We build RF matching networks for plasma etching and deposition tools, and buy in the part that tunes them.
We want our own motor-driven variable vacuum capacitor, at 2,000 a year.

1. Capacitance adjustable from 110 pF or less to 900 pF or more, in 12 to 20 turns of the drive.
2. Voltage between terminals: 2.5 kV peak in work, 4.5 kV peak at test.
3. Current: 130 A rms at 13.56 MHz, continuously. No fan or water; our straps hold both terminals at 50 °C. No outer surface above 125 °C.
4. Room: 95 mm across, 100 mm between terminal faces, 150 mm overall with the drive coupling. Mass up to 2 kg, since it hangs from one terminal in any position.
5. Each end is a flat terminal with six M4 threads, 8 mm deep, on a 36 mm circle. The strap at the drive end has a 30 mm centre hole.
6. Our stepper motor is earthed and fixed in place. Its shaft is 6.35 mm with a flat 0.5 mm deep, and 9 mm of it is free. It gives 0.4 N m at most.
7. The setting must hold with the motor off and show no lost motion on reversal. The motor may stall against either end of the range.
8. Life: 1 million full strokes. The vacuum is sealed for good, but the drive must allow regreasing.
9. Works cost: 400 euros or less.
10. The maker is a vacuum-component firm with machining, grinding, sheet work, welding, furnaces, plating, clean assembly and high-voltage test. Its suppliers cover castings, forgings, mouldings, glass, technical ceramics, springs, bellows, bearings and standard hardware.

---

**What the numbers ask for**

The voltage sets the gap between electrodes. The capacitance then sets their area, and the 100 mm between terminals limits the stroke. I size for 5 kV at test and 150 A, a little above the brief. For clean, conditioned copper in vacuum I allow 20 kV/mm with all play taken up.

The other loads are air pressure on the moving seal, a motor stalled at 0.4 N m, and the heat of the RF current.

**Twelve nested cylinders**

Two sets of coaxial cylinders slide into each other. A gap of 0.33 mm gives 5/0.33 = 15.2 kV/mm when centred. Twelve cylinders, 49.4 to 74.3 mm across, make eleven gaps. Each gives 0.0556 pF per mm divided by the logarithm of its radius ratio, together 56.6 pF/mm. An overlap of 16.9 mm gives 956 pF, and 0.9 mm gives 51 pF. Fringes and envelope add an estimated 41 to 50 pF.

Six wider cylinders would be simpler. Even filling the 95 mm, they give only about 32 pF/mm and need a 24 mm stroke. With longer electrodes and a longer bellows, the terminals would stand about 124 mm apart.

The walls are 0.8 mm. At 1.5 mm the nest would grow outward, since a terminal hub fills its middle, and the insulator would reach about 103 mm. The electrodes are OFHC copper tube, turned in one chucking, with free edges rounded to 0.3 mm. Each is pushed into a 1.5 mm deep groove whose inner flank centres it.

**Keeping a 0.33 mm gap**

The moving set needs a guide close to the electrodes. A 12 mm bush in the drive end, with 0.03 mm play, would sit 65 mm above the tips. Tilt alone would move them 0.03/12 × 65 = 0.16 mm, half the gap.

So an alumina pin stands in the fixed end, and a phosphor bronze sleeve on the moving set slides over it. The pin is 7.97 mm in an 8 mm bore. It also insulates: 7 mm of it stays bare between hub and sleeve.

**The screw travels, the nut turns**

A turning screw would need a threaded well in the plunger, as deep as the stroke plus the engaged thread: about 25 mm, stacked above the pin. The terminals would end up some 112 mm apart. Instead the nut turns in the drive end and an M6 x 1 screw rises through it. Sixteen turns give 16 mm, and the coupling never moves along its axis, which suits a fixed motor.

Air inside the bellows presses on a mean diameter of 63.9 mm: 3,207 mm² × 0.1013 MPa = 325 N toward full overlap. With the bellows' own spring force I estimate 290 to 400 N over the stroke. The load never reverses, so thread and bearing stay seated.

At 400 N, with thread friction of 0.12, torque is 400 × 2.68 mm × (0.06 + 0.14) = 0.21 N m. The lead angle of 3.4 degrees holds the setting.

The screw is 304 stainless and the nut is tin bronze. The nut floats 0.25 mm a side, so that it follows the screw and doesn't fight the pin. At the upper end 9.5 mm of thread is engaged, at about 4.5 MPa.

For stops, a washer on the screw's tip meets a step in the nut at full capacitance, and the guide sleeve meets the drive end's hub at minimum.

**A bellows that carries current**

The bellows seals the moving set and also carries its current. An edge-welded one is shorter, but has two seams per fold; the cost aim decides for a hydroformed one. It has twelve folds in two 0.1 mm plies of 316L. Steel would heat badly at 13.56 MHz, so 30 µm of copper covers it, against a skin depth of about 18 µm.

The bellows works from 5.3 mm stretched to 10.7 mm squeezed.

**Getting heat out of the plunger**

At 150 A I estimate 60 W in all, 28 W of it in the folds. The moving electrodes hang in vacuum, and their set has no metal path out except the thin bellows and the small screw.

A copper support tube therefore hangs from the drive end, 0.4 mm inside the folds. A copper cooling sleeve on the support plate runs 0.3 mm inside that tube. They overlap by 19.6 mm at worst, so the air between them passes 0.03 × 0.0030 m² / 0.0003 m = 0.3 W/K.

**Copper joined to ceramic**

Sealing glass would insulate, but it softens below the brazing heat that the copper joints need. I choose an alumina ring, 86 mm across with a 4.5 mm wall, pressed, fired and ground. Cooling from the braze, a copper cup shrinks about 41 × 12e-6 × 760 = 0.37 mm more in radius than alumina. The copper must yield:

- The fixed end has a lip 0.8 mm thick and 13 mm long.
- The upper wall stands on a foot 0.5 mm thick.

Both parts enter ground recesses with 0.4 mm play a side, which the copper nearly closes at heat, so the cups centre themselves.

The M4 holes need depth only near the centre. Hence the fixed end has a 3.5 mm floor and a 44 mm hub, 13.5 mm high. A floor of that full height would add 0.32 kg, and the total of 2.07 kg would miss the limit.

**Keeping RF off the motor**

A black-anodised aluminium collar joins the nut to a 17-4PH shaft. The shaft drives a PEEK coupler through a cross pin. A solid web of 6.5 mm separates shaft and motor bores, and the motor's set screw sits about 23 mm through air from the nearest live metal. Above the terminal nothing is wider than 17.5 mm, so the strap passes over.

**Processes and bought parts**

At 2,000 a year, turning suits all the copper, the screw, the nut and the small drive parts, with no forming tools to pay off. Bought parts are a 51100 thrust bearing, a 28 mm circlip, the standard screws, washer and pin, and the labels.

**Two furnace runs, then the drive**

1. With the ceramics metallised at their joints, braze three sets at 860 °C with Ag-Cu-Pd10, which stays solid to 824 °C: fixed end with pin and electrodes; support plate with sleeves, screw and electrodes; drive end with support tube.
2. Put the bellows between the moving set and the drive end. A graphite nut draws the plunger 6 mm above its place, which squeezes the bellows 0.7 mm and seats both cuffs.
3. Stack insulator and wall on the fixed set, lower the drive half over the pin, and braze shut in vacuum at 800 °C with Ag-Cu eutectic.
4. Take off the graphite nut and silver the outside. Fit greased bearing and nut, stop washer and screw, then circlip.
5. Fit collar with shaft and pin. Condition at high voltage and measure, then add coupler and labels.

**Check against the brief**

1. Capacitance: the maximum is met, since the gaps alone give 956 pF against the 900 asked. The minimum works out at 92 pF, but rests on estimated stray capacitance: to be tested. Turns: met, 16 within 12 to 20.
2. Voltage: to be tested. At minimum capacitance only 13.2 mm of the sleeve is guided. With the pin brazed square, tilt adds 0.036 mm to 0.04 mm of play, leaving 0.25 mm: 17.7 kV/mm at 4.5 kV, and just under 20 at 5 kV. The cylinders' runout and the higher field at their free edges aren't in this sum, and must be added before release.
3. Current and surface temperature: to be tested. I estimate the hottest fold at 140 °C at 150 A; it is inside, and all metal. The running gap at the cooling sleeve costs some of that temperature.
4. Room and mass: met, with 86 mm across (limit 95), 87.5 mm between terminals (100), 135.5 mm overall (150) and 1.75 kg (2).
5. Terminals: met, with six M4 threads 8 mm deep on a 36 mm circle at each end, and 17.5 mm at most through the strap's 30 mm hole.
6. Motor: the shaft fits, if the motor's face is set about 0.5 mm clear of the coupler, whose bore is just 9 mm deep. Torque is about 0.2 N m by calculation, to be tested. The coupler doesn't flex, so the motor must be lined up with the screw. How closely is still to be worked out; if the buyer's mounting can't hold that, a flexing coupler must replace this one.
7. Holding and lost motion: to be tested; the load stays one way throughout. Stalling: to be tested. At the lower stop the nut drags the stop screw in its loosening direction, and only thread locker and its tightening resist. Their grip has to be calculated against the 0.4 N m stall, or the washer keyed to the lead screw.
8. Life: to be tested. I estimate 3 million strokes for the steel plies; the copper skin is the doubt, and its strain needs a fatigue sum. Wear must be tested too: a million strokes slide the nut's thread about 270 km and the dry guide 16 km. Regreasing: met, as thread and bearing lie in air and come free once collar, circlip and stop screw are off; the plunger then sinks 1 mm and rests on the pin. A lasting vacuum isn't shown yet: permissible leakage and outgassing must be set for its 0.12 litres, and units leak-tested. A unit that leaks is replaced.
9. Cost: not costed; parts and labour must be summed against the 400 euros before release. The formed bellows, tube electrodes, shared furnace runs and standard bearing serve it.

design.py (build123d, millimetres) builds the pieces and their assembly, and ends with product, the parts list, where each made piece names the folder of its shop programs. Its other words: bodies: what moves as one, the first standing still; joins: how the copies of a body hold; joints: a tree, each at 0 in the pose drawn; flexible: thin and springy; stops: copies that meet at the end of a range; couples: gears, screws, belts and cables; springs: their two ends; order: each copy with the way it comes from, and how far; show: about six seconds of the product at work; part_of: the larger machine; yearly: how many are made in a year; spec: the ratings, loads, sizes and flows of such a product; fills: oil, gas, sand, potting or vacuum in a vessel, not drawn.

FILE: design.py
"""Variable vacuum capacitor: 100 to 1000 pF in 16 turns, 5 kV test, 3 kV working."""
from math import degrees, log

from build123d import *


TOOL_R = 0.25  # inside corners of turned pieces
BREAK = 0.3  # edges that clear those corners
BRAZE_PLAY, CLOSE_PLAY = 0.04, 0.02  # on diameter; the filler is not drawn

# Envelope
CUP_D = 82
CUP_BORE = 79
CERAMIC_D, CERAMIC_H, CERAMIC_CHAMFER = 86, 34.5, 0.3
CERAMIC_BORE = 77
FIXED_H, FIXED_EDGE_R = 15.5, 2.5
FLOOR_T, LIP_T, LIP_ROOT_R = 3.5, 0.8, 0.5
WALL_H = 30.5
FOOT_D, FOOT_T, FOOT_R = 85.5, 0.5, 0.5
LID_H, LID_EDGE_R = 7, 1
SEAM = 0.2
LID_SPIGOT_H, LID_ROOF_T, WELL_D = 5, 2.5, 75

# Each cup's lip enters a ground recess of the insulator. At brazing heat the copper
# outgrows the alumina by 0.74 of this play on diameter, and centres itself
RECESS_H, PILOT_H, RECESS_PLAY = 1, 0.8, 0.8

# Terminal faces: flat, each with six blind ISO M4 holes in its hub
MOUNT_D, MOUNT_COUNT, MOUNT_CIRCLE, MOUNT_DEPTH = 4, 6, 36, 8
HUB_D, FIXED_HUB_H = 44, 13.5
PITCH = {2.5: 0.45, 3: 0.5, 4: 0.7, 6: 1}  # ISO coarse threads
TAP_ROOM = 3  # pitches of drilled hole under a blind thread

# Electrodes: the innermost moves, then fixed and moving ones take turns
RING_COUNT, RING_FIRST_D, RING_WALL, RING_H, RING_EDGE_R = 12, 49.4, 0.8, 19.9, 0.3
SEAT_W, SEAT_H, SEAT_CHAMFER = 1.1, 1.5, 0.15
GAP, END_GAP = 0.33, 1.5
STROKE = 16
PF_PER_MM, STRAY_APART_PF, STRAY_MESHED_PF = 0.0556, 41, 50

# Guide
PIN_D, PIN_H, PIN_PLAY, PIN_CHAMFER, PIN_VENT = 8, 48, 0.03, 0.5, 2
SLEEVE_D, SLEEVE_H, SLEEVE_FLANGE_D, SLEEVE_FLANGE_H, SLEEVE_EDGE_R = 14, 34, 17, 2.9, 1
PLATE_D, PLATE_RIM_T, PLATE_SPIGOT_H, PLATE_EDGE_R = 74.5, 2.5, 3, 0.5

# Formed bellows. Its free length includes a plain cuff of its bore at each end, where the braze also seals the plies
BELLOWS_D, BELLOWS_BORE, BELLOWS_FREE, BELLOWS_FOLDS = 72.8, 55, 53.8, 12
BELLOWS_PLY, BELLOWS_PLIES = 0.1, 2
CUFF_H, CUFF_PLAY = 2.5, 0.08

# At 150 A the folds lose 28 W. They pass it across thin air gaps to the support tube, directly and
# by way of the plunger's cooling sleeve, and run 90 K over the drive terminal at most
TUBE_D, TUBE_BORE, TUBE_SEAT_H, TUBE_EDGE_R = 54.2, 49, 4, 1
COOLER_D, COOLER_BORE = 48.4, 45.8
END_ROOM = 0.5  # left between plunger and envelope at the upper stop

# Lead screw
SCREW_D, SCREW_HEAD_D, SCREW_HEAD_H = 6, 11, 3
RELIEF_D, RELIEF_W = 4.6, 2

# Thrust ball bearing ISO 104 size 51100 and its pocket
BEARING_BORE, BEARING_D, BEARING_H, BEARING_CLEAR_BORE = 10, 24, 9, 11
BALL_D, BALL_COUNT, RACE_T, GROOVE_R, CAGE_W, CAGE_T = 4.76, 10, 3.2, 2.5, 5.5, 1.6
POCKET_D, POCKET_FLOOR_T = 25, 2.5

# Bore circlip DIN 472 size 28 x 1.2 and its groove
CLIP_BORE, CLIP_D, CLIP_T, CLIP_SLOT, CLIP_LAND = 28, 29.4, 1.2, 1.3, 2.1
CLIP_BACK_W, CLIP_OFFSET, CLIP_LUG, CLIP_HOLE, CLIP_GAP, CLIP_LUG_ANGLE = 2.9, 0.6, 4.8, 2, 5.4, 22

# Drive nut
NUT_D, NUT_PROUD = 17, 8
NUT_JOURNAL_H, NUT_THREAD_H, NUT_BORE, NUT_FLANGE_T = 11, 11, 7.5, 1.5
NUT_FLOAT = 0.5  # on diameter, so that it follows the lead screw
NUT_SPIGOT_D, NUT_SPIGOT_H, SLIP_PLAY, DIMPLE_D, DIMPLE_HOLE = 10.5, 5.5, 0.04, 3, 1.5

# Collar, shaft and coupler
COLLAR_D, COLLAR_H, COLLAR_EDGE_R = 16, 11.5, 1
COLLAR_SCREW_Z, COLLAR_SCREW_ANGLE = 2.5, -82
COLLAR_ROOF_T = 5.5
SHAFT_D, SHAFT_BARE = 5, 4
SHAFT_GRIP, SHAFT_TIGHT, SHOULDER_D, SHOULDER_H = 9, 0.05, 6.5, 0.8
CROSS_PIN_D, CROSS_PIN_L, CROSS_PIN_CHAMFER = 2.5, 12, 0.25  # ISO 2338 m6
COUPLER_D, COUPLER_H, COUPLER_CHAMFER = 17.5, 24.5, 0.4
SLOT_L, SLOT_W, SLOT_ANGLE = 14.5, 2.55, 35
SLOT_DEPTH, CROSS_PIN_Z = 4, 2.5
MOTOR_D, MOTOR_FLAT, MOTOR_BORE, MOTOR_DEPTH = 6.35, 0.5, 6.4, 9  # a quarter-inch motor shaft with a flat
COUPLER_SCREW_Z = 20

# Set screws ISO 4026 and ISO 4027, the stop screw ISO 7380 and its washer ISO 7089
SET_D, SET_L, SET_KEY = 2.5, 6, 1.3
CONE_SCREW_L, CONE_TIP_D = 4, 0.5
SMALL_D, BUTTON_D, BUTTON_H, BUTTON_KEY = 3, 5.7, 1.65, 2
STOP_L, STOP_THREAD_H = 6, 6.5
WASHER_D, WASHER_BORE, WASHER_T = 7, 3.2, 0.5

# Blank labels: length, height, corner radius; then angle and height of the middle on the upper wall
LABEL_T = 0.1
RATING_LABEL, RATING_ANGLE, RATING_Z = (40, 14, 1.5), -87, 8
SERIAL_LABEL, SERIAL_ANGLE, SERIAL_Z = (20, 5, 0.5), -16, 26.5

# Worked-out sizes
RING_DS = [RING_FIRST_D + 2 * i * (RING_WALL + GAP) for i in range(RING_COUNT)]
MOVING_DS, FIXED_DS = RING_DS[0::2], RING_DS[1::2]
LIP_BORE, PILOT_D = CUP_D - 2 * LIP_T, CUP_BORE + 2 * LIP_T
CUFF_SEAT_D = BELLOWS_BORE - CUFF_PLAY
NUT_FLANGE_D, POCKET_HOLE = CLIP_BORE - NUT_FLOAT, BEARING_BORE + NUT_FLOAT
TURNS = STROKE / PITCH[SCREW_D]
SHAFT_H = COLLAR_ROOF_T + SHAFT_BARE + SHAFT_GRIP
SHAFT_PIN_Z = COLLAR_ROOF_T + SHAFT_BARE + CROSS_PIN_Z
BALL_CIRCLE = (BEARING_BORE + BEARING_D) / 2
MOUNT_PLACES = [(p.position.X, p.position.Y) for p in PolarLocations(MOUNT_CIRCLE / 2, MOUNT_COUNT).locations]

# Heights above the fixed terminal, at full capacitance
LIP_Z = FIXED_H + RECESS_H
WALL_Z = FIXED_H + CERAMIC_H
LID_Z = WALL_Z + WALL_H
TOP_Z = LID_Z + LID_H
ROOF_Z = TOP_Z - LID_ROOF_T
PIN_Z = 2.5
FIXED_Z, MOVING_Z = FLOOR_T - SEAT_H, FLOOR_T + END_GAP
PLATE_Z = MOVING_Z + RING_H - SEAT_H
SLEEVE_Z = PLATE_Z - SLEEVE_FLANGE_H
BELLOWS_Z = PLATE_Z + PLATE_RIM_T
COOLER_Z = BELLOWS_Z + CUFF_H
TUBE_Z = COOLER_Z + STROKE + END_ROOM
SCREW_Z = SLEEVE_Z + SLEEVE_H
HUB_Z = SCREW_Z + STROKE
BEARING_Z = HUB_Z + POCKET_FLOOR_T
NUT_Z = BEARING_Z + BEARING_H - NUT_JOURNAL_H
STOP_Z = NUT_Z + NUT_THREAD_H
CLIP_Z = TOP_Z - CLIP_LAND - CLIP_SLOT
COLLAR_Z = TOP_Z + NUT_PROUD
SHAFT_Z = COLLAR_Z + COLLAR_H - COLLAR_ROOF_T
COUPLER_Z = COLLAR_Z + COLLAR_H + SHAFT_BARE

# Lengths that follow from the heights
OVERLAP = FIXED_Z + RING_H - MOVING_Z
PLATE_STEP_Z = PLATE_RIM_T + CUFF_H
PLATE_H = PLATE_STEP_Z + PLATE_SPIGOT_H
BELLOWS_H = ROOF_Z - BELLOWS_Z
TUBE_H = ROOF_Z - TUBE_Z
COOLER_H = TUBE_H - TUBE_SEAT_H
SCREW_H = STOP_Z - SCREW_Z
LID_HUB_Z, LID_POCKET_Z, LID_CLIP_Z, LID_ROOF_Z = (z - LID_Z for z in (HUB_Z, BEARING_Z, CLIP_Z, ROOF_Z))
NUT_FLANGE_Z = NUT_JOURNAL_H + NUT_FLANGE_T
NUT_SEAT_Z = COLLAR_Z - NUT_Z
NUT_H = NUT_SEAT_Z + NUT_SPIGOT_H
DIMPLE_APEX_R = (NUT_SPIGOT_D - SLIP_PLAY - DIMPLE_D) / 2

UP = (Align.CENTER, Align.CENTER, Align.MIN)


def disc(d, z0, z1, mode=Mode.ADD):
    """Adds a round section on the axis."""
    with Locations((0, 0, z0)):
        Cylinder(d / 2, z1 - z0, align=UP, mode=mode)


def bore(d, z0, z1):
    disc(d, z0, z1, Mode.SUBTRACT)


def rims(piece, *places):
    """The circular edges at the given (diameter, height) places."""
    circles = piece.edges().filter_by(GeomType.CIRCLE)
    return [e for e in circles for d, z in places if abs(2 * e.radius - d) + abs(e.arc_center.Z - z) < 1e-4]


def radial(r, z):
    """A place on the +y side whose z axis points outward."""
    return Location((0, r, z), (-90, 0, 0))


def tapped_hole(d, depth):
    """A blind thread with its drilled core, from z = 0 downward."""
    with BuildPart() as hole:
        disc(d - PITCH[d], -depth - TAP_ROOM * PITCH[d], 0)
        disc(d, -depth, 0)
    return hole.part


def electrode_seats(ds):
    """Grooves from z = 0 downward. A cylinder is a push fit on the inner flank, which rounds and centres it; filler wire lies outside it."""
    with BuildPart() as seats:
        with BuildSketch(Plane.XZ):
            middles = [d / 2 - RING_WALL + SEAT_W / 2 for d in ds]
            with Locations(*[(r, -SEAT_H / 2) for r in middles]):
                Rectangle(SEAT_W, SEAT_H)
            with Locations(*[(r, -SEAT_CHAMFER / 2) for r in middles]):
                Trapezoid(SEAT_W + 2 * SEAT_CHAMFER, SEAT_CHAMFER, 45, rotation=180)
        revolve()
    return seats.part


def make_fixed_end():
    """The lower terminal. Its long thin lip yields to the insulator as they cool; its hub holds the centre pin."""
    hole, seats = tapped_hole(MOUNT_D, MOUNT_DEPTH), electrode_seats(FIXED_DS)
    with BuildPart() as end:
        disc(CUP_D, 0, LIP_Z)
        bore(LIP_BORE, FLOOR_T, LIP_Z)
        disc(HUB_D, FLOOR_T, FIXED_HUB_H)
        bore(PIN_D, PIN_Z, FIXED_HUB_H)
        fillet(rims(end, (CUP_D, 0)), FIXED_EDGE_R)
        fillet(rims(end, (LIP_BORE, FLOOR_T)), LIP_ROOT_R)
        chamfer(rims(end, (HUB_D, FIXED_HUB_H), (PIN_D, FIXED_HUB_H)), BREAK)
        with Locations((0, 0, FLOOR_T)):
            add(seats, mode=Mode.SUBTRACT)
        with Locations(*MOUNT_PLACES):
            add(hole, rotation=(180, 0, 0), mode=Mode.SUBTRACT)
    return end.part


def make_insulator(stock=0):
    """stock: what is left on the ends and in their recesses for grinding."""
    ends = (-stock, CERAMIC_H + stock)
    floors = (RECESS_H - stock, CERAMIC_H - RECESS_H + stock)
    upper_d = PILOT_D + RECESS_PLAY - 2 * stock
    with BuildPart() as tube:
        disc(CERAMIC_D, *ends)
        bore(CERAMIC_BORE, *ends)
        bore(CUP_D + RECESS_PLAY - 2 * stock, ends[0], floors[0])
        bore(upper_d, floors[1], ends[1])
        chamfer(rims(tube, (upper_d, ends[1])), BREAK + stock)  # clears the root of the wall's pilot at brazing heat
        chamfer(rims(tube, *[(CERAMIC_D, z) for z in ends], *[(CERAMIC_BORE, z) for z in floors]), CERAMIC_CHAMFER + stock)
    return tube.part


def make_upper_wall():
    """z = 0 is the foot's seal face."""
    with BuildPart() as wall:
        disc(CUP_D, 0, WALL_H)
        disc(FOOT_D, 0, FOOT_T)
        disc(PILOT_D, -PILOT_H, 0)
        bore(CUP_BORE, -PILOT_H, WALL_H)
        fillet(rims(wall, (CUP_D, FOOT_T)), FOOT_R)
        fillet(rims(wall, (PILOT_D, 0)), TOOL_R)
        chamfer(rims(wall, (CUP_D, WALL_H), (CUP_BORE, WALL_H)), SEAM)
    return wall.part


def make_drive_end(recesses=True):
    """The upper terminal; z = 0 sits on the upper wall. Its hub carries the bearing and stops the guide sleeve.
    recesses: with the bellows' well and the circlip's groove."""
    spigot_d, step_z = CUP_BORE - BRAZE_PLAY, LID_ROOF_Z - TUBE_SEAT_H
    hole = tapped_hole(MOUNT_D, MOUNT_DEPTH)
    with BuildPart() as end:
        disc(CUP_D, 0, LID_H)
        disc(spigot_d, -LID_SPIGOT_H, 0)
        if recesses:
            bore(WELL_D, -LID_SPIGOT_H, LID_ROOF_Z)
            disc(TUBE_BORE - BRAZE_PLAY, step_z, LID_ROOF_Z)
        disc(HUB_D, LID_HUB_Z, step_z)
        bore(POCKET_HOLE, LID_HUB_Z, LID_H)
        bore(POCKET_D, LID_POCKET_Z, LID_H)
        bore(CLIP_BORE, 0, LID_H)
        if recesses:
            bore(CLIP_D, LID_CLIP_Z, LID_CLIP_Z + CLIP_SLOT)
        fillet(rims(end, (CUP_D, LID_H), (spigot_d, -LID_SPIGOT_H)), LID_EDGE_R)
        fillet(rims(end, (spigot_d, 0), (POCKET_D, LID_POCKET_Z), (CLIP_BORE, 0)), TOOL_R)
        chamfer(rims(end, (CUP_D, 0)), SEAM)
        chamfer(rims(end, (CLIP_BORE, LID_H), (POCKET_D, 0), (HUB_D, LID_HUB_Z)), BREAK)
        with Locations((0, 0, LID_H)), Locations(*MOUNT_PLACES):
            add(hole, mode=Mode.SUBTRACT)
    return end.part


def make_electrode(d):
    """One cylinder, its free end rounded against field emission."""
    with BuildPart() as ring:
        disc(d, 0, RING_H)
        bore(d - 2 * RING_WALL, 0, RING_H)
        fillet(rims(ring, (d, RING_H), (d - 2 * RING_WALL, RING_H)), RING_EDGE_R)
    return ring.part


def make_support_plate():
    """Grooves for the moving electrodes below; spigots for the bellows' lower cuff and the cooling sleeve above."""
    spigot_d, seats = COOLER_BORE - BRAZE_PLAY, electrode_seats(MOVING_DS)
    with BuildPart() as plate:
        disc(PLATE_D, 0, PLATE_RIM_T)
        disc(CUFF_SEAT_D, PLATE_RIM_T, PLATE_STEP_Z)
        disc(spigot_d, PLATE_STEP_Z, PLATE_H)
        bore(SLEEVE_D, 0, PLATE_H)
        fillet(rims(plate, (CUFF_SEAT_D, PLATE_RIM_T), (spigot_d, PLATE_STEP_Z)), TOOL_R)
        fillet(rims(plate, (PLATE_D, 0), (PLATE_D, PLATE_RIM_T)), PLATE_EDGE_R)
        chamfer(rims(plate, (SLEEVE_D, 0), (CUFF_SEAT_D, PLATE_STEP_Z), (spigot_d, PLATE_H)), BREAK)
        add(seats, rotation=(180, 0, 0), mode=Mode.SUBTRACT)
    return plate.part


def make_bellows():
    with BuildPart() as bellows:
        disc(BELLOWS_D, 0, BELLOWS_H)
        bore(BELLOWS_BORE, 0, BELLOWS_H)
    return bellows.part


def make_centre_pin(stock=0):
    """Its bore vents the blind seat. stock: what is left all round for grinding."""
    with BuildPart() as pin:
        disc(PIN_D - PIN_PLAY + 2 * stock, -stock, PIN_H + stock)
        if not stock:
            chamfer(pin.edges().filter_by(GeomType.CIRCLE), PIN_CHAMFER)
        bore(PIN_VENT, -stock, PIN_H + stock)
    return pin.part


def make_guide_sleeve():
    body_d, seat_z = SLEEVE_D - CLOSE_PLAY, SLEEVE_H - SCREW_HEAD_H
    with BuildPart() as sleeve:
        disc(body_d, 0, SLEEVE_H)
        disc(SLEEVE_FLANGE_D, 0, SLEEVE_FLANGE_H)
        bore(PIN_D, 0, SLEEVE_H)
        bore(SCREW_HEAD_D, seat_z, SLEEVE_H)
        fillet(rims(sleeve, (SLEEVE_FLANGE_D, 0)), SLEEVE_EDGE_R)
        fillet(rims(sleeve, (body_d, SLEEVE_FLANGE_H), (SCREW_HEAD_D, seat_z)), TOOL_R)
        chamfer(rims(sleeve, (body_d, SLEEVE_H), (PIN_D, 0)), BREAK)
    return sleeve.part


def make_lead_screw(relief=True):
    """Its head closes the sleeve; z = 0 is the head's upper face. relief: with the groove that the thread ends in."""
    head_d = SCREW_HEAD_D - BRAZE_PLAY
    hole = tapped_hole(SMALL_D, STOP_THREAD_H)
    with BuildPart() as screw:
        disc(head_d, -SCREW_HEAD_H, 0)
        disc(RELIEF_D if relief else SCREW_D, 0, RELIEF_W)
        disc(SCREW_D, RELIEF_W, SCREW_H)
        chamfer(rims(screw, (SCREW_D, SCREW_H)), (SCREW_D - RELIEF_D) / 2)
        chamfer(rims(screw, (head_d, -SCREW_HEAD_H)), BREAK)
        with Locations((0, 0, SCREW_H)):
            add(hole, mode=Mode.SUBTRACT)
    return screw.part


def make_support_tube():
    """Its top land takes the bellows' upper cuff; below that it steadies the folds and takes their heat."""
    land_z, rise = TUBE_H - CUFF_H, (CUFF_SEAT_D - TUBE_D) / 2
    with BuildPart() as tube:
        disc(TUBE_D, 0, land_z)
        with Locations((0, 0, land_z - rise)):
            Cone(TUBE_D / 2, CUFF_SEAT_D / 2, rise, align=UP)
        disc(CUFF_SEAT_D, land_z, TUBE_H)
        bore(TUBE_BORE, 0, TUBE_H)
        fillet(rims(tube, (TUBE_D, 0), (TUBE_BORE, 0)), TUBE_EDGE_R)
        chamfer(rims(tube, (TUBE_BORE, TUBE_H)), BREAK)
    return tube.part


def make_cooling_sleeve():
    """Runs inside the support tube without touching it, and hands it the plunger's heat."""
    with BuildPart() as sleeve:
        disc(COOLER_D, 0, COOLER_H)
        bore(COOLER_BORE, 0, COOLER_H)
        chamfer(rims(sleeve, (COOLER_BORE, 0)), BREAK)
    return sleeve.part


def make_drive_nut():
    """The step at the top of its thread stops the lead screw's washer."""
    spigot_d = NUT_SPIGOT_D - SLIP_PLAY
    with BuildPart() as nut:
        disc(BEARING_BORE, 0, NUT_JOURNAL_H)  # j6 in the shaft washer
        disc(NUT_FLANGE_D, NUT_JOURNAL_H, NUT_FLANGE_Z)
        disc(NUT_D, NUT_JOURNAL_H, NUT_SEAT_Z)
        disc(spigot_d, NUT_SEAT_Z, NUT_H)
        bore(SCREW_D, 0, NUT_THREAD_H)
        bore(NUT_BORE, NUT_THREAD_H, NUT_H)
        fillet(rims(nut, (BEARING_BORE, NUT_JOURNAL_H), (NUT_D, NUT_FLANGE_Z), (spigot_d, NUT_SEAT_Z)), TOOL_R)
        chamfer(rims(nut, (BEARING_BORE, 0), (NUT_FLANGE_D, NUT_JOURNAL_H), (NUT_D, NUT_SEAT_Z), (spigot_d, NUT_H)), BREAK)
        with Locations(radial(DIMPLE_APEX_R, NUT_SEAT_Z + COLLAR_SCREW_Z)):
            Cylinder(DIMPLE_HOLE / 2, DIMPLE_D, mode=Mode.SUBTRACT)
            Cone(0, DIMPLE_D, DIMPLE_D, align=UP, mode=Mode.SUBTRACT)  # seat of the collar screw's point
    return nut.part


def make_circlip():
    """As it sits in its groove, clear of the nut's flange, which it keeps from being pulled or knocked out."""
    lugs = PolarLocations((CLIP_D - CLIP_LUG + CLIP_OFFSET) / 2, 2, -90 - CLIP_LUG_ANGLE, 4 * CLIP_LUG_ANGLE).locations
    with BuildPart() as clip:
        with BuildSketch():
            Circle(CLIP_D / 2)
            with Locations((0, -CLIP_OFFSET)):
                Circle(CLIP_D / 2 - CLIP_BACK_W + CLIP_OFFSET, mode=Mode.SUBTRACT)
            with Locations(*lugs):
                Circle((CLIP_LUG + CLIP_OFFSET) / 2)
                Circle(CLIP_HOLE / 2, mode=Mode.SUBTRACT)
            Circle(CLIP_D / 2, mode=Mode.INTERSECT)
            Rectangle(CLIP_GAP, CLIP_D, align=(Align.CENTER, Align.MAX), mode=Mode.SUBTRACT)
        extrude(amount=CLIP_T)
    return clip.part


def make_collar():
    roof_z = COLLAR_H - COLLAR_ROOF_T
    with BuildPart() as collar:
        disc(COLLAR_D, 0, COLLAR_H)
        bore(NUT_SPIGOT_D, 0, roof_z)
        bore(SHAFT_D, roof_z, COLLAR_H)
        fillet(rims(collar, (COLLAR_D, COLLAR_H)), COLLAR_EDGE_R)
        fillet(rims(collar, (NUT_SPIGOT_D, roof_z)), TOOL_R)
        chamfer(rims(collar, (NUT_SPIGOT_D, 0), (SHAFT_D, COLLAR_H)), BREAK)
        with Locations(radial(0, COLLAR_SCREW_Z)):
            bore(SET_D, 0, COLLAR_D)
    return collar.part


def make_drive_shaft():
    """Its knurled foot is pressed into the collar as far as the shoulder; the coupler is pressed on until it bottoms."""
    d, shoulder_zs = SHAFT_D + SHAFT_TIGHT, (COLLAR_ROOF_T, COLLAR_ROOF_T + SHOULDER_H)
    with BuildPart() as shaft:
        disc(d, 0, SHAFT_H)
        disc(SHOULDER_D, *shoulder_zs)
        fillet(rims(shaft, *[(d, z) for z in shoulder_zs]), TOOL_R)
        chamfer(rims(shaft, (d, 0), (d, SHAFT_H)), BREAK)
        with Locations((0, 0, SHAFT_PIN_Z)):
            Cylinder(CROSS_PIN_D / 2, CROSS_PIN_L, rotation=(0, 90, 0), mode=Mode.SUBTRACT)
    return shaft.part


def make_coupler():
    """Keeps the RF voltage off the motor: a solid web between the bores, and 25 of creepage from shaft or pin to the set screw."""
    with BuildPart() as coupler:
        disc(COUPLER_D, 0, COUPLER_H)
        bore(SHAFT_D, 0, SHAFT_GRIP)
        bore(MOTOR_BORE, COUPLER_H - MOTOR_DEPTH, COUPLER_H)
        chamfer(rims(coupler, (COUPLER_D, 0), (COUPLER_D, COUPLER_H), (MOTOR_BORE, COUPLER_H)), COUPLER_CHAMFER)
        with BuildSketch():
            SlotOverall(SLOT_L, SLOT_W)
        extrude(amount=SLOT_DEPTH, mode=Mode.SUBTRACT)
        with Locations(radial(0, COUPLER_SCREW_Z)):
            bore(SET_D, 0, COUPLER_D)
    return coupler.part


def make_bearing_washer(hole_d):
    with BuildPart() as washer:
        disc(BEARING_D, 0, RACE_T)
        bore(hole_d, 0, RACE_T)
        fillet(rims(washer, (BEARING_D, 0), (hole_d, 0)), BREAK)
        with Locations((0, 0, (BEARING_H - BALL_D) / 2 + GROOVE_R)):
            Torus(BALL_CIRCLE / 2, GROOVE_R, mode=Mode.SUBTRACT)
    return washer.part


def make_bearing_balls():
    with BuildPart() as balls:
        disc(BALL_CIRCLE + CAGE_W, -CAGE_T / 2, CAGE_T / 2)
        bore(BALL_CIRCLE - CAGE_W, -CAGE_T / 2, CAGE_T / 2)
        with PolarLocations(BALL_CIRCLE / 2, BALL_COUNT):
            Sphere(BALL_D / 2)
    return balls.part


def make_stop_washer():
    with BuildPart() as washer:
        disc(WASHER_D, 0, WASHER_T)
        bore(WASHER_BORE, 0, WASHER_T)
    return washer.part


def make_button_screw(length):
    with BuildPart() as screw:
        disc(SMALL_D, -length, 0)
        disc(BUTTON_D, 0, BUTTON_H)
        chamfer(rims(screw, (BUTTON_D, BUTTON_H)), BUTTON_H - BREAK)
        chamfer(rims(screw, (SMALL_D, -length)), BREAK)
        with BuildSketch(Plane.XY.offset(BUTTON_H)):
            RegularPolygon(BUTTON_KEY / 2, 6, major_radius=False)
        extrude(amount=-BUTTON_KEY / 2, mode=Mode.SUBTRACT)
    return screw.part


def make_set_screw(length, point=BREAK):
    with BuildPart() as screw:
        disc(SET_D, -length, 0)
        chamfer(rims(screw, (SET_D, -length)), point)
        with BuildSketch():
            RegularPolygon(SET_KEY / 2, 6, major_radius=False)
        extrude(amount=-SET_KEY, mode=Mode.SUBTRACT)
    return screw.part


def make_cross_pin():
    with BuildPart() as pin:
        disc(CROSS_PIN_D, 0, CROSS_PIN_L)
        chamfer(pin.edges().filter_by(GeomType.CIRCLE), CROSS_PIN_CHAMFER)
    return pin.part


def make_label(length, height, corner_r):
    """As it lies on the upper wall, with its middle on +x."""
    span = degrees(length / (CUP_D / 2))
    with BuildPart() as label:
        with BuildSketch(Plane.XZ.rotated((0, 0, -span / 2))):
            with Locations((CUP_D / 2, 0)):
                Rectangle(LABEL_T, height, align=(Align.MIN, Align.CENTER))
        revolve(revolution_arc=span)
        fillet(label.edges().sort_by(SortBy.LENGTH)[:4], corner_r)
    return label.part


if __name__ == "__main__":
    collar_at = Location((0, 0, COLLAR_Z), COLLAR_SCREW_ANGLE - 90)
    coupler_at = Location((0, 0, COUPLER_Z), SLOT_ANGLE)
    collar_screw = make_set_screw(CONE_SCREW_L, (SET_D - CONE_TIP_D) / 2)
    fixed = [Location((0, 0, FIXED_Z)) * make_electrode(d) for d in FIXED_DS]
    moving = [Location((0, 0, MOVING_Z + RING_H), (180, 0, 0)) * make_electrode(d) for d in MOVING_DS]
    assembly = Compound(children=[
        Location((0, 0, 0)) * make_fixed_end(),  # Fixed end-1
        Location((0, 0, FIXED_H)) * make_insulator(),  # Insulator-1
        Location((0, 0, WALL_Z)) * make_upper_wall(),  # Upper wall-1
        Location((0, 0, LID_Z)) * make_drive_end(),  # Drive end-1
        Location((0, 0, PIN_Z)) * make_centre_pin(),  # Centre pin-1
        fixed[0],  # Fixed electrode A-1
        fixed[1],  # Fixed electrode B-1
        fixed[2],  # Fixed electrode C-1
        fixed[3],  # Fixed electrode D-1
        fixed[4],  # Fixed electrode E-1
        fixed[5],  # Fixed electrode F-1
        moving[0],  # Moving electrode A-1
        moving[1],  # Moving electrode B-1
        moving[2],  # Moving electrode C-1
        moving[3],  # Moving electrode D-1
        moving[4],  # Moving electrode E-1
        moving[5],  # Moving electrode F-1
        Location((0, 0, PLATE_Z)) * make_support_plate(),  # Support plate-1
        Location((0, 0, SLEEVE_Z)) * make_guide_sleeve(),  # Guide sleeve-1
        Location((0, 0, COOLER_Z)) * make_cooling_sleeve(),  # Cooling sleeve-1
        Location((0, 0, SCREW_Z)) * make_lead_screw(),  # Lead screw-1
        Location((0, 0, BELLOWS_Z)) * make_bellows(),  # Bellows-1
        Location((0, 0, TUBE_Z)) * make_support_tube(),  # Support tube-1
        Location((0, 0, BEARING_Z)) * make_bearing_washer(BEARING_CLEAR_BORE),  # Bearing housing washer-1
        Location((0, 0, BEARING_Z + BEARING_H / 2)) * make_bearing_balls(),  # Bearing balls-1
        Location((0, 0, BEARING_Z + BEARING_H), (180, 0, 0)) * make_bearing_washer(BEARING_BORE),  # Bearing shaft washer-1
        Location((0, 0, NUT_Z), COLLAR_SCREW_ANGLE - 90) * make_drive_nut(),  # Drive nut-1
        Location((0, 0, STOP_Z)) * make_stop_washer(),  # Stop washer-1
        Location((0, 0, STOP_Z + WASHER_T)) * make_button_screw(STOP_L),  # Stop screw-1
        Location((0, 0, CLIP_Z)) * make_circlip(),  # Circlip-1
        collar_at * make_collar(),  # Collar-1
        collar_at * radial(DIMPLE_APEX_R + CONE_TIP_D / 2 + CONE_SCREW_L, COLLAR_SCREW_Z) * collar_screw,  # Collar screw-1
        Location((0, 0, SHAFT_Z), SLOT_ANGLE) * make_drive_shaft(),  # Drive shaft-1
        coupler_at * Location((-CROSS_PIN_L / 2, 0, CROSS_PIN_Z), (0, 90, 0)) * make_cross_pin(),  # Cross pin-1
        coupler_at * make_coupler(),  # Coupler-1
        coupler_at * radial(MOTOR_D / 2 - MOTOR_FLAT + SET_L, COUPLER_SCREW_Z) * make_set_screw(SET_L),  # Coupler screw-1
        Location((0, 0, WALL_Z + RATING_Z), RATING_ANGLE) * make_label(*RATING_LABEL),  # Rating label-1
        Location((0, 0, WALL_Z + SERIAL_Z), SERIAL_ANGLE) * make_label(*SERIAL_LABEL),  # Serial label-1
    ])


def made(name, material, finish, **more):
    return {name: {"folder": name.lower().replace(" ", "_"), "material": material, "finish": finish, **more}}


def thread(d, z0, z1, male=False, x=0, y=0):
    return {"male": male, "d": d, "pitch": PITCH[d], "from": [x, y, z0], "to": [x, y, z1]}


def terminal_threads(z0, z1):
    return [thread(MOUNT_D, z0, z1, x=x, y=y) for x, y in MOUNT_PLACES]


def picofarads(overlap, stray):
    """Capacitance of the coaxial gaps, plus that of fringes and envelope."""
    return round(stray + sum(PF_PER_MM * overlap / log(1 + 2 * GAP / d) for d in RING_DS[:-1]))


def lower(*copies, travel):
    """A step of assembly from above."""
    return {"put": list(copies), "from": [0, 0, 1], "travel": travel}


def lift(*copies, travel):
    """A step of assembly from below."""
    return {"put": list(copies), "from": [0, 0, -1], "travel": travel}


def push(*copies, angle):
    """A step of assembly from the side."""
    return {"put": list(copies), "from": list(Vector(1, 0, 0).rotate(Axis.Z, angle)), "travel": 15}


COPPER, TARNISH = "copper OFHC", "#40443f tarnished silver"
FIXED_RINGS = [f"Fixed electrode {size}" for size in "ABCDEF"]
MOVING_RINGS = [f"Moving electrode {size}" for size in "ABCDEF"]
BRAZED = [
    ("Fixed end", "Insulator"), ("Insulator", "Upper wall"), ("Upper wall", "Drive end"), ("Support tube", "Drive end"),
    ("Guide sleeve", "Support plate"), ("Cooling sleeve", "Support plate"), ("Lead screw", "Guide sleeve"), ("Centre pin", "Fixed end"),
    ("Bellows", "Drive end"), ("Bellows", "Support tube"),
    *[(ring, "Fixed end") for ring in FIXED_RINGS], *[(ring, "Support plate") for ring in MOVING_RINGS],
]

product = {
    "name": "Variable vacuum capacitor",
    "yearly": 2000,
    "part_of": "RF matching network",
    "pieces": {
        **made("Fixed end", COPPER, TARNISH, inside="copper", threads=terminal_threads(0, MOUNT_DEPTH)),
        **made("Insulator", "ceramic Al2O3", "white ceramic"),
        **made("Upper wall", COPPER, TARNISH, inside="copper"),
        **made("Drive end", COPPER, TARNISH, threads=terminal_threads(LID_H, LID_H - MOUNT_DEPTH)),
        **made("Centre pin", "ceramic Al2O3", "white ceramic"),
        **{ring: made(ring, COPPER, "copper")[ring] for ring in FIXED_RINGS + MOVING_RINGS},
        **made("Support plate", COPPER, "copper"),
        **made("Guide sleeve", "phosphor bronze", "bronze"),
        **made("Lead screw", "stainless steel 304", "stainless steel", threads=[thread(SCREW_D, SCREW_H, RELIEF_W, male=True)]),
        **made("Bellows", "stainless steel 316L", "copper"),  # its copper skin carries the RF current
        **made("Support tube", COPPER, "copper"),
        **made("Cooling sleeve", COPPER, "copper"),
        **made("Drive nut", "bronze CuSn12", "bronze", threads=[thread(SCREW_D, 0, NUT_THREAD_H)]),
        **made("Collar", "aluminium 6061-T6", "#121413 anodised aluminium", threads=[
            {"male": False, "d": SET_D, "pitch": PITCH[SET_D], "from": [0, COLLAR_D / 2, COLLAR_SCREW_Z], "to": [0, NUT_SPIGOT_D / 2, COLLAR_SCREW_Z]}]),
        **made("Drive shaft", "stainless steel 17-4PH", "stainless steel"),
        **made("Coupler", "PEEK", "#b0a892 plastic"),
        "Bearing housing washer": {"bought": "thrust ball bearing 51100, 10 x 24 x 9", "material": "bearing steel 100Cr6", "finish": "ground steel", "grams": 7.4},
        "Bearing balls": {"bought": "thrust ball bearing 51100, 10 x 24 x 9", "material": "bearing steel 100Cr6", "finish": "bright steel", "grams": 5},
        "Bearing shaft washer": {"bought": "thrust ball bearing 51100, 10 x 24 x 9", "material": "bearing steel 100Cr6", "finish": "ground steel", "grams": 7.6},
        "Stop washer": {"bought": "ISO7089 M3"},
        "Stop screw": {"bought": "ISO7380 M3x6"},
        "Circlip": {"bought": "bore circlip DIN 472 28 x 1.2, groove 29.4 x 1.3", "material": "spring steel", "finish": "blackened spring steel", "grams": 1.8, "flexible": True},
        "Collar screw": {"bought": "cone-point set screw ISO 4027 M2.5 x 4", "material": "steel", "finish": "blackened steel", "grams": 0.1,
                         "threads": [thread(SET_D, 0, (SET_D - CONE_TIP_D) / 2 - CONE_SCREW_L, male=True)]},
        "Coupler screw": {"bought": "ISO4026 M2.5x6", "finish": "stainless steel"},
        "Cross pin": {"bought": "ISO2338 2.5x12", "finish": "stainless steel"},
        "Rating label": {"bought": "blank self-adhesive label 40 x 14", "material": "polyester film", "finish": "#b4ada5 satin silver", "grams": 0.08},
        "Serial label": {"bought": "blank self-adhesive label 20 x 5", "material": "polyester film", "finish": "white plastic", "grams": 0.01},
    },
    "bodies": {
        "envelope": ["Fixed end-1"],
        "plunger": ["Support plate-1", "Guide sleeve-1", "Cooling sleeve-1", "Lead screw-1", "Stop washer-1", "Stop screw-1", *[f"{ring}-1" for ring in MOVING_RINGS]],
        "drive": ["Drive nut-1", "Bearing shaft washer-1", "Collar-1", "Collar screw-1", "Drive shaft-1", "Cross pin-1", "Coupler-1", "Coupler screw-1"],
    },
    "joins": [
        *[[f"{a}-1", f"{b}-1", "braze"] for a, b in BRAZED],
        ["Drive shaft-1", "Collar-1", "press"],
        ["Cross pin-1", "Drive shaft-1", "press"],
        ["Drive shaft-1", "Coupler-1", "press"],
        ["Stop screw-1", "Lead screw-1", "glue"],  # thread locker
        ["Collar screw-1", "Collar-1", "glue"],  # thread locker
        ["Coupler screw-1", "Coupler-1", "glue"],  # thread locker, when the motor is fitted
        ["Rating label-1", "Upper wall-1", "glue"],
        ["Serial label-1", "Upper wall-1", "glue"],
    ],
    "joints": [
        {"name": "tune", "type": "hinge", "on": "envelope", "moves": "drive", "at": [0, 0, BEARING_Z], "axis": [0, 0, -1], "range": [0, 360 * TURNS]},
        # The bellows, brazed at both ends, keeps the plunger from turning.
        {"name": "stroke", "type": "slide", "on": "envelope", "moves": "plunger", "at": [0, 0, SLEEVE_Z + SLEEVE_H / 2], "axis": [0, 0, 1], "range": [0, STROKE]},
    ],
    "couples": [{"follows": "stroke", "drive": "tune", "ratio": PITCH[SCREW_D] / 360, "between": ["Lead screw-1", "Drive nut-1"]}],
    "stops": [
        {"joint": "stroke", "at": 0, "between": ["Stop washer-1", "Drive nut-1"]},
        {"joint": "stroke", "at": STROKE, "between": ["Guide sleeve-1", "Drive end-1"]},
    ],
    # The bellows is brazed to both bodies, so it pulls as well as pushes.
    "springs": [{"copy": "Bellows-1", "from": ["plunger", [0, 0, BELLOWS_Z]], "to": ["envelope", [0, 0, BELLOWS_Z + BELLOWS_H]]}],
    "fills": [{"in": "Fixed end-1", "of": "vacuum", "litres": 0.12}, {"in": "Drive nut-1", "of": "PFPE grease", "litres": 0.0001}],
    "order": [
        {"group": "brazed body", "steps": [
            # First furnace run, 860 C: three sets in jigs, with Ag-Cu-Pd10 filler, which stays solid to 824 C.
            # The electrodes stand on their plates, and the jigs carry pin, cooling sleeve and lead screw on the axis.
            {"group": "fixed set", "steps": [
                {"put": ["Fixed end-1"]},
                lower(*[f"{ring}-1" for ring in FIXED_RINGS], travel=25),
                lower("Centre pin-1", travel=25),
            ]},
            {"put": ["@fixed set"]},
            lower("Insulator-1", travel=40),
            lower("Upper wall-1", travel=10),
            {"group": "drive half", "steps": [
                {"group": "moving set", "steps": [
                    {"put": ["Guide sleeve-1"]},
                    lower("Support plate-1", travel=40),
                    lift(*[f"{ring}-1" for ring in MOVING_RINGS], travel=25),
                    lower("Cooling sleeve-1", travel=30),
                    lower("Lead screw-1", travel=20),
                ]},
                {"group": "lid set", "steps": [{"put": ["Drive end-1"]}, lift("Support tube-1", travel=20)]},
                {"put": ["@moving set"]},
                lower("Bellows-1", travel=65),
                # A graphite furnace nut in the bearing's pocket centres the lead screw and draws the moving set
                # 6 above its place, so that the bellows is squeezed 0.7 and both cuffs sit home on their spigots.
                lower("@lid set", travel=45),
            ]},
            # Second run, 800 C in vacuum: Ag-Cu eutectic seals cuffs, wall and insulator. Then the furnace nut comes off.
            lower("@drive half", travel=80),
        ]},
        {"put": ["@brazed body"]},
        # Bearing, thread and the nut's bore are packed with PFPE grease.
        lower("Bearing housing washer-1", "Bearing balls-1", "Bearing shaft washer-1", travel=20),
        lower("Drive nut-1", travel=20),
        lower("Stop washer-1", travel=25),
        lower("Stop screw-1", travel=30),
        lower("Circlip-1", travel=20),
        {"group": "drive head", "steps": [
            {"put": ["Collar-1"]},
            lower("Drive shaft-1", travel=10),
            push("Cross pin-1", angle=SLOT_ANGLE),
        ]},
        lower("@drive head", travel=15),
        push("Collar screw-1", angle=COLLAR_SCREW_ANGLE),
        lower("Coupler-1", travel=15),
        push("Coupler screw-1", angle=SLOT_ANGLE + 90),
        push("Rating label-1", angle=RATING_ANGLE),
        push("Serial label-1", angle=SERIAL_ANGLE),
    ],
    "show": [{"move": {"tune": 360 * TURNS}, "seconds": 4}, {"move": {"tune": 0}, "seconds": 3}],
    "spec": {
        "size": [CERAMIC_D, CERAMIC_D, COUPLER_Z + COUPLER_H],
        "grams": 1750,
        "picofarads": [picofarads(OVERLAP - STROKE, STRAY_APART_PF), picofarads(OVERLAP, STRAY_MESHED_PF)],
        "kv_test": 5, "kv_working": 3, "amps_rms": 150, "mhz": 13.56, "watts": 60,  # the loss at that current
        "vacuum": ["Fixed end-1", "Insulator-1", "Upper wall-1", "Drive end-1", "Support tube-1", "Bellows-1", "Support plate-1", "Guide sleeve-1", "Lead screw-1"],
        "mbar": 1e-7,
        "range_c": [10, 125],  # at the outer surface
        "mates": [["Fixed end-1", f"PCD {MOUNT_CIRCLE}"], ["Drive end-1", f"PCD {MOUNT_CIRCLE}"],
                  ["Fixed end-1", "M4"], ["Drive end-1", "M4"], ["Coupler-1", f"motor shaft {MOTOR_D}"]],
        "work": [{"drive": "tune", "by": "motor", "out": "stroke", "travel": STROKE, "newtons": 400, "rated": 400}],
        "loads": [{"joint": "tune", "newton_metres": 0.4}],
    },
}
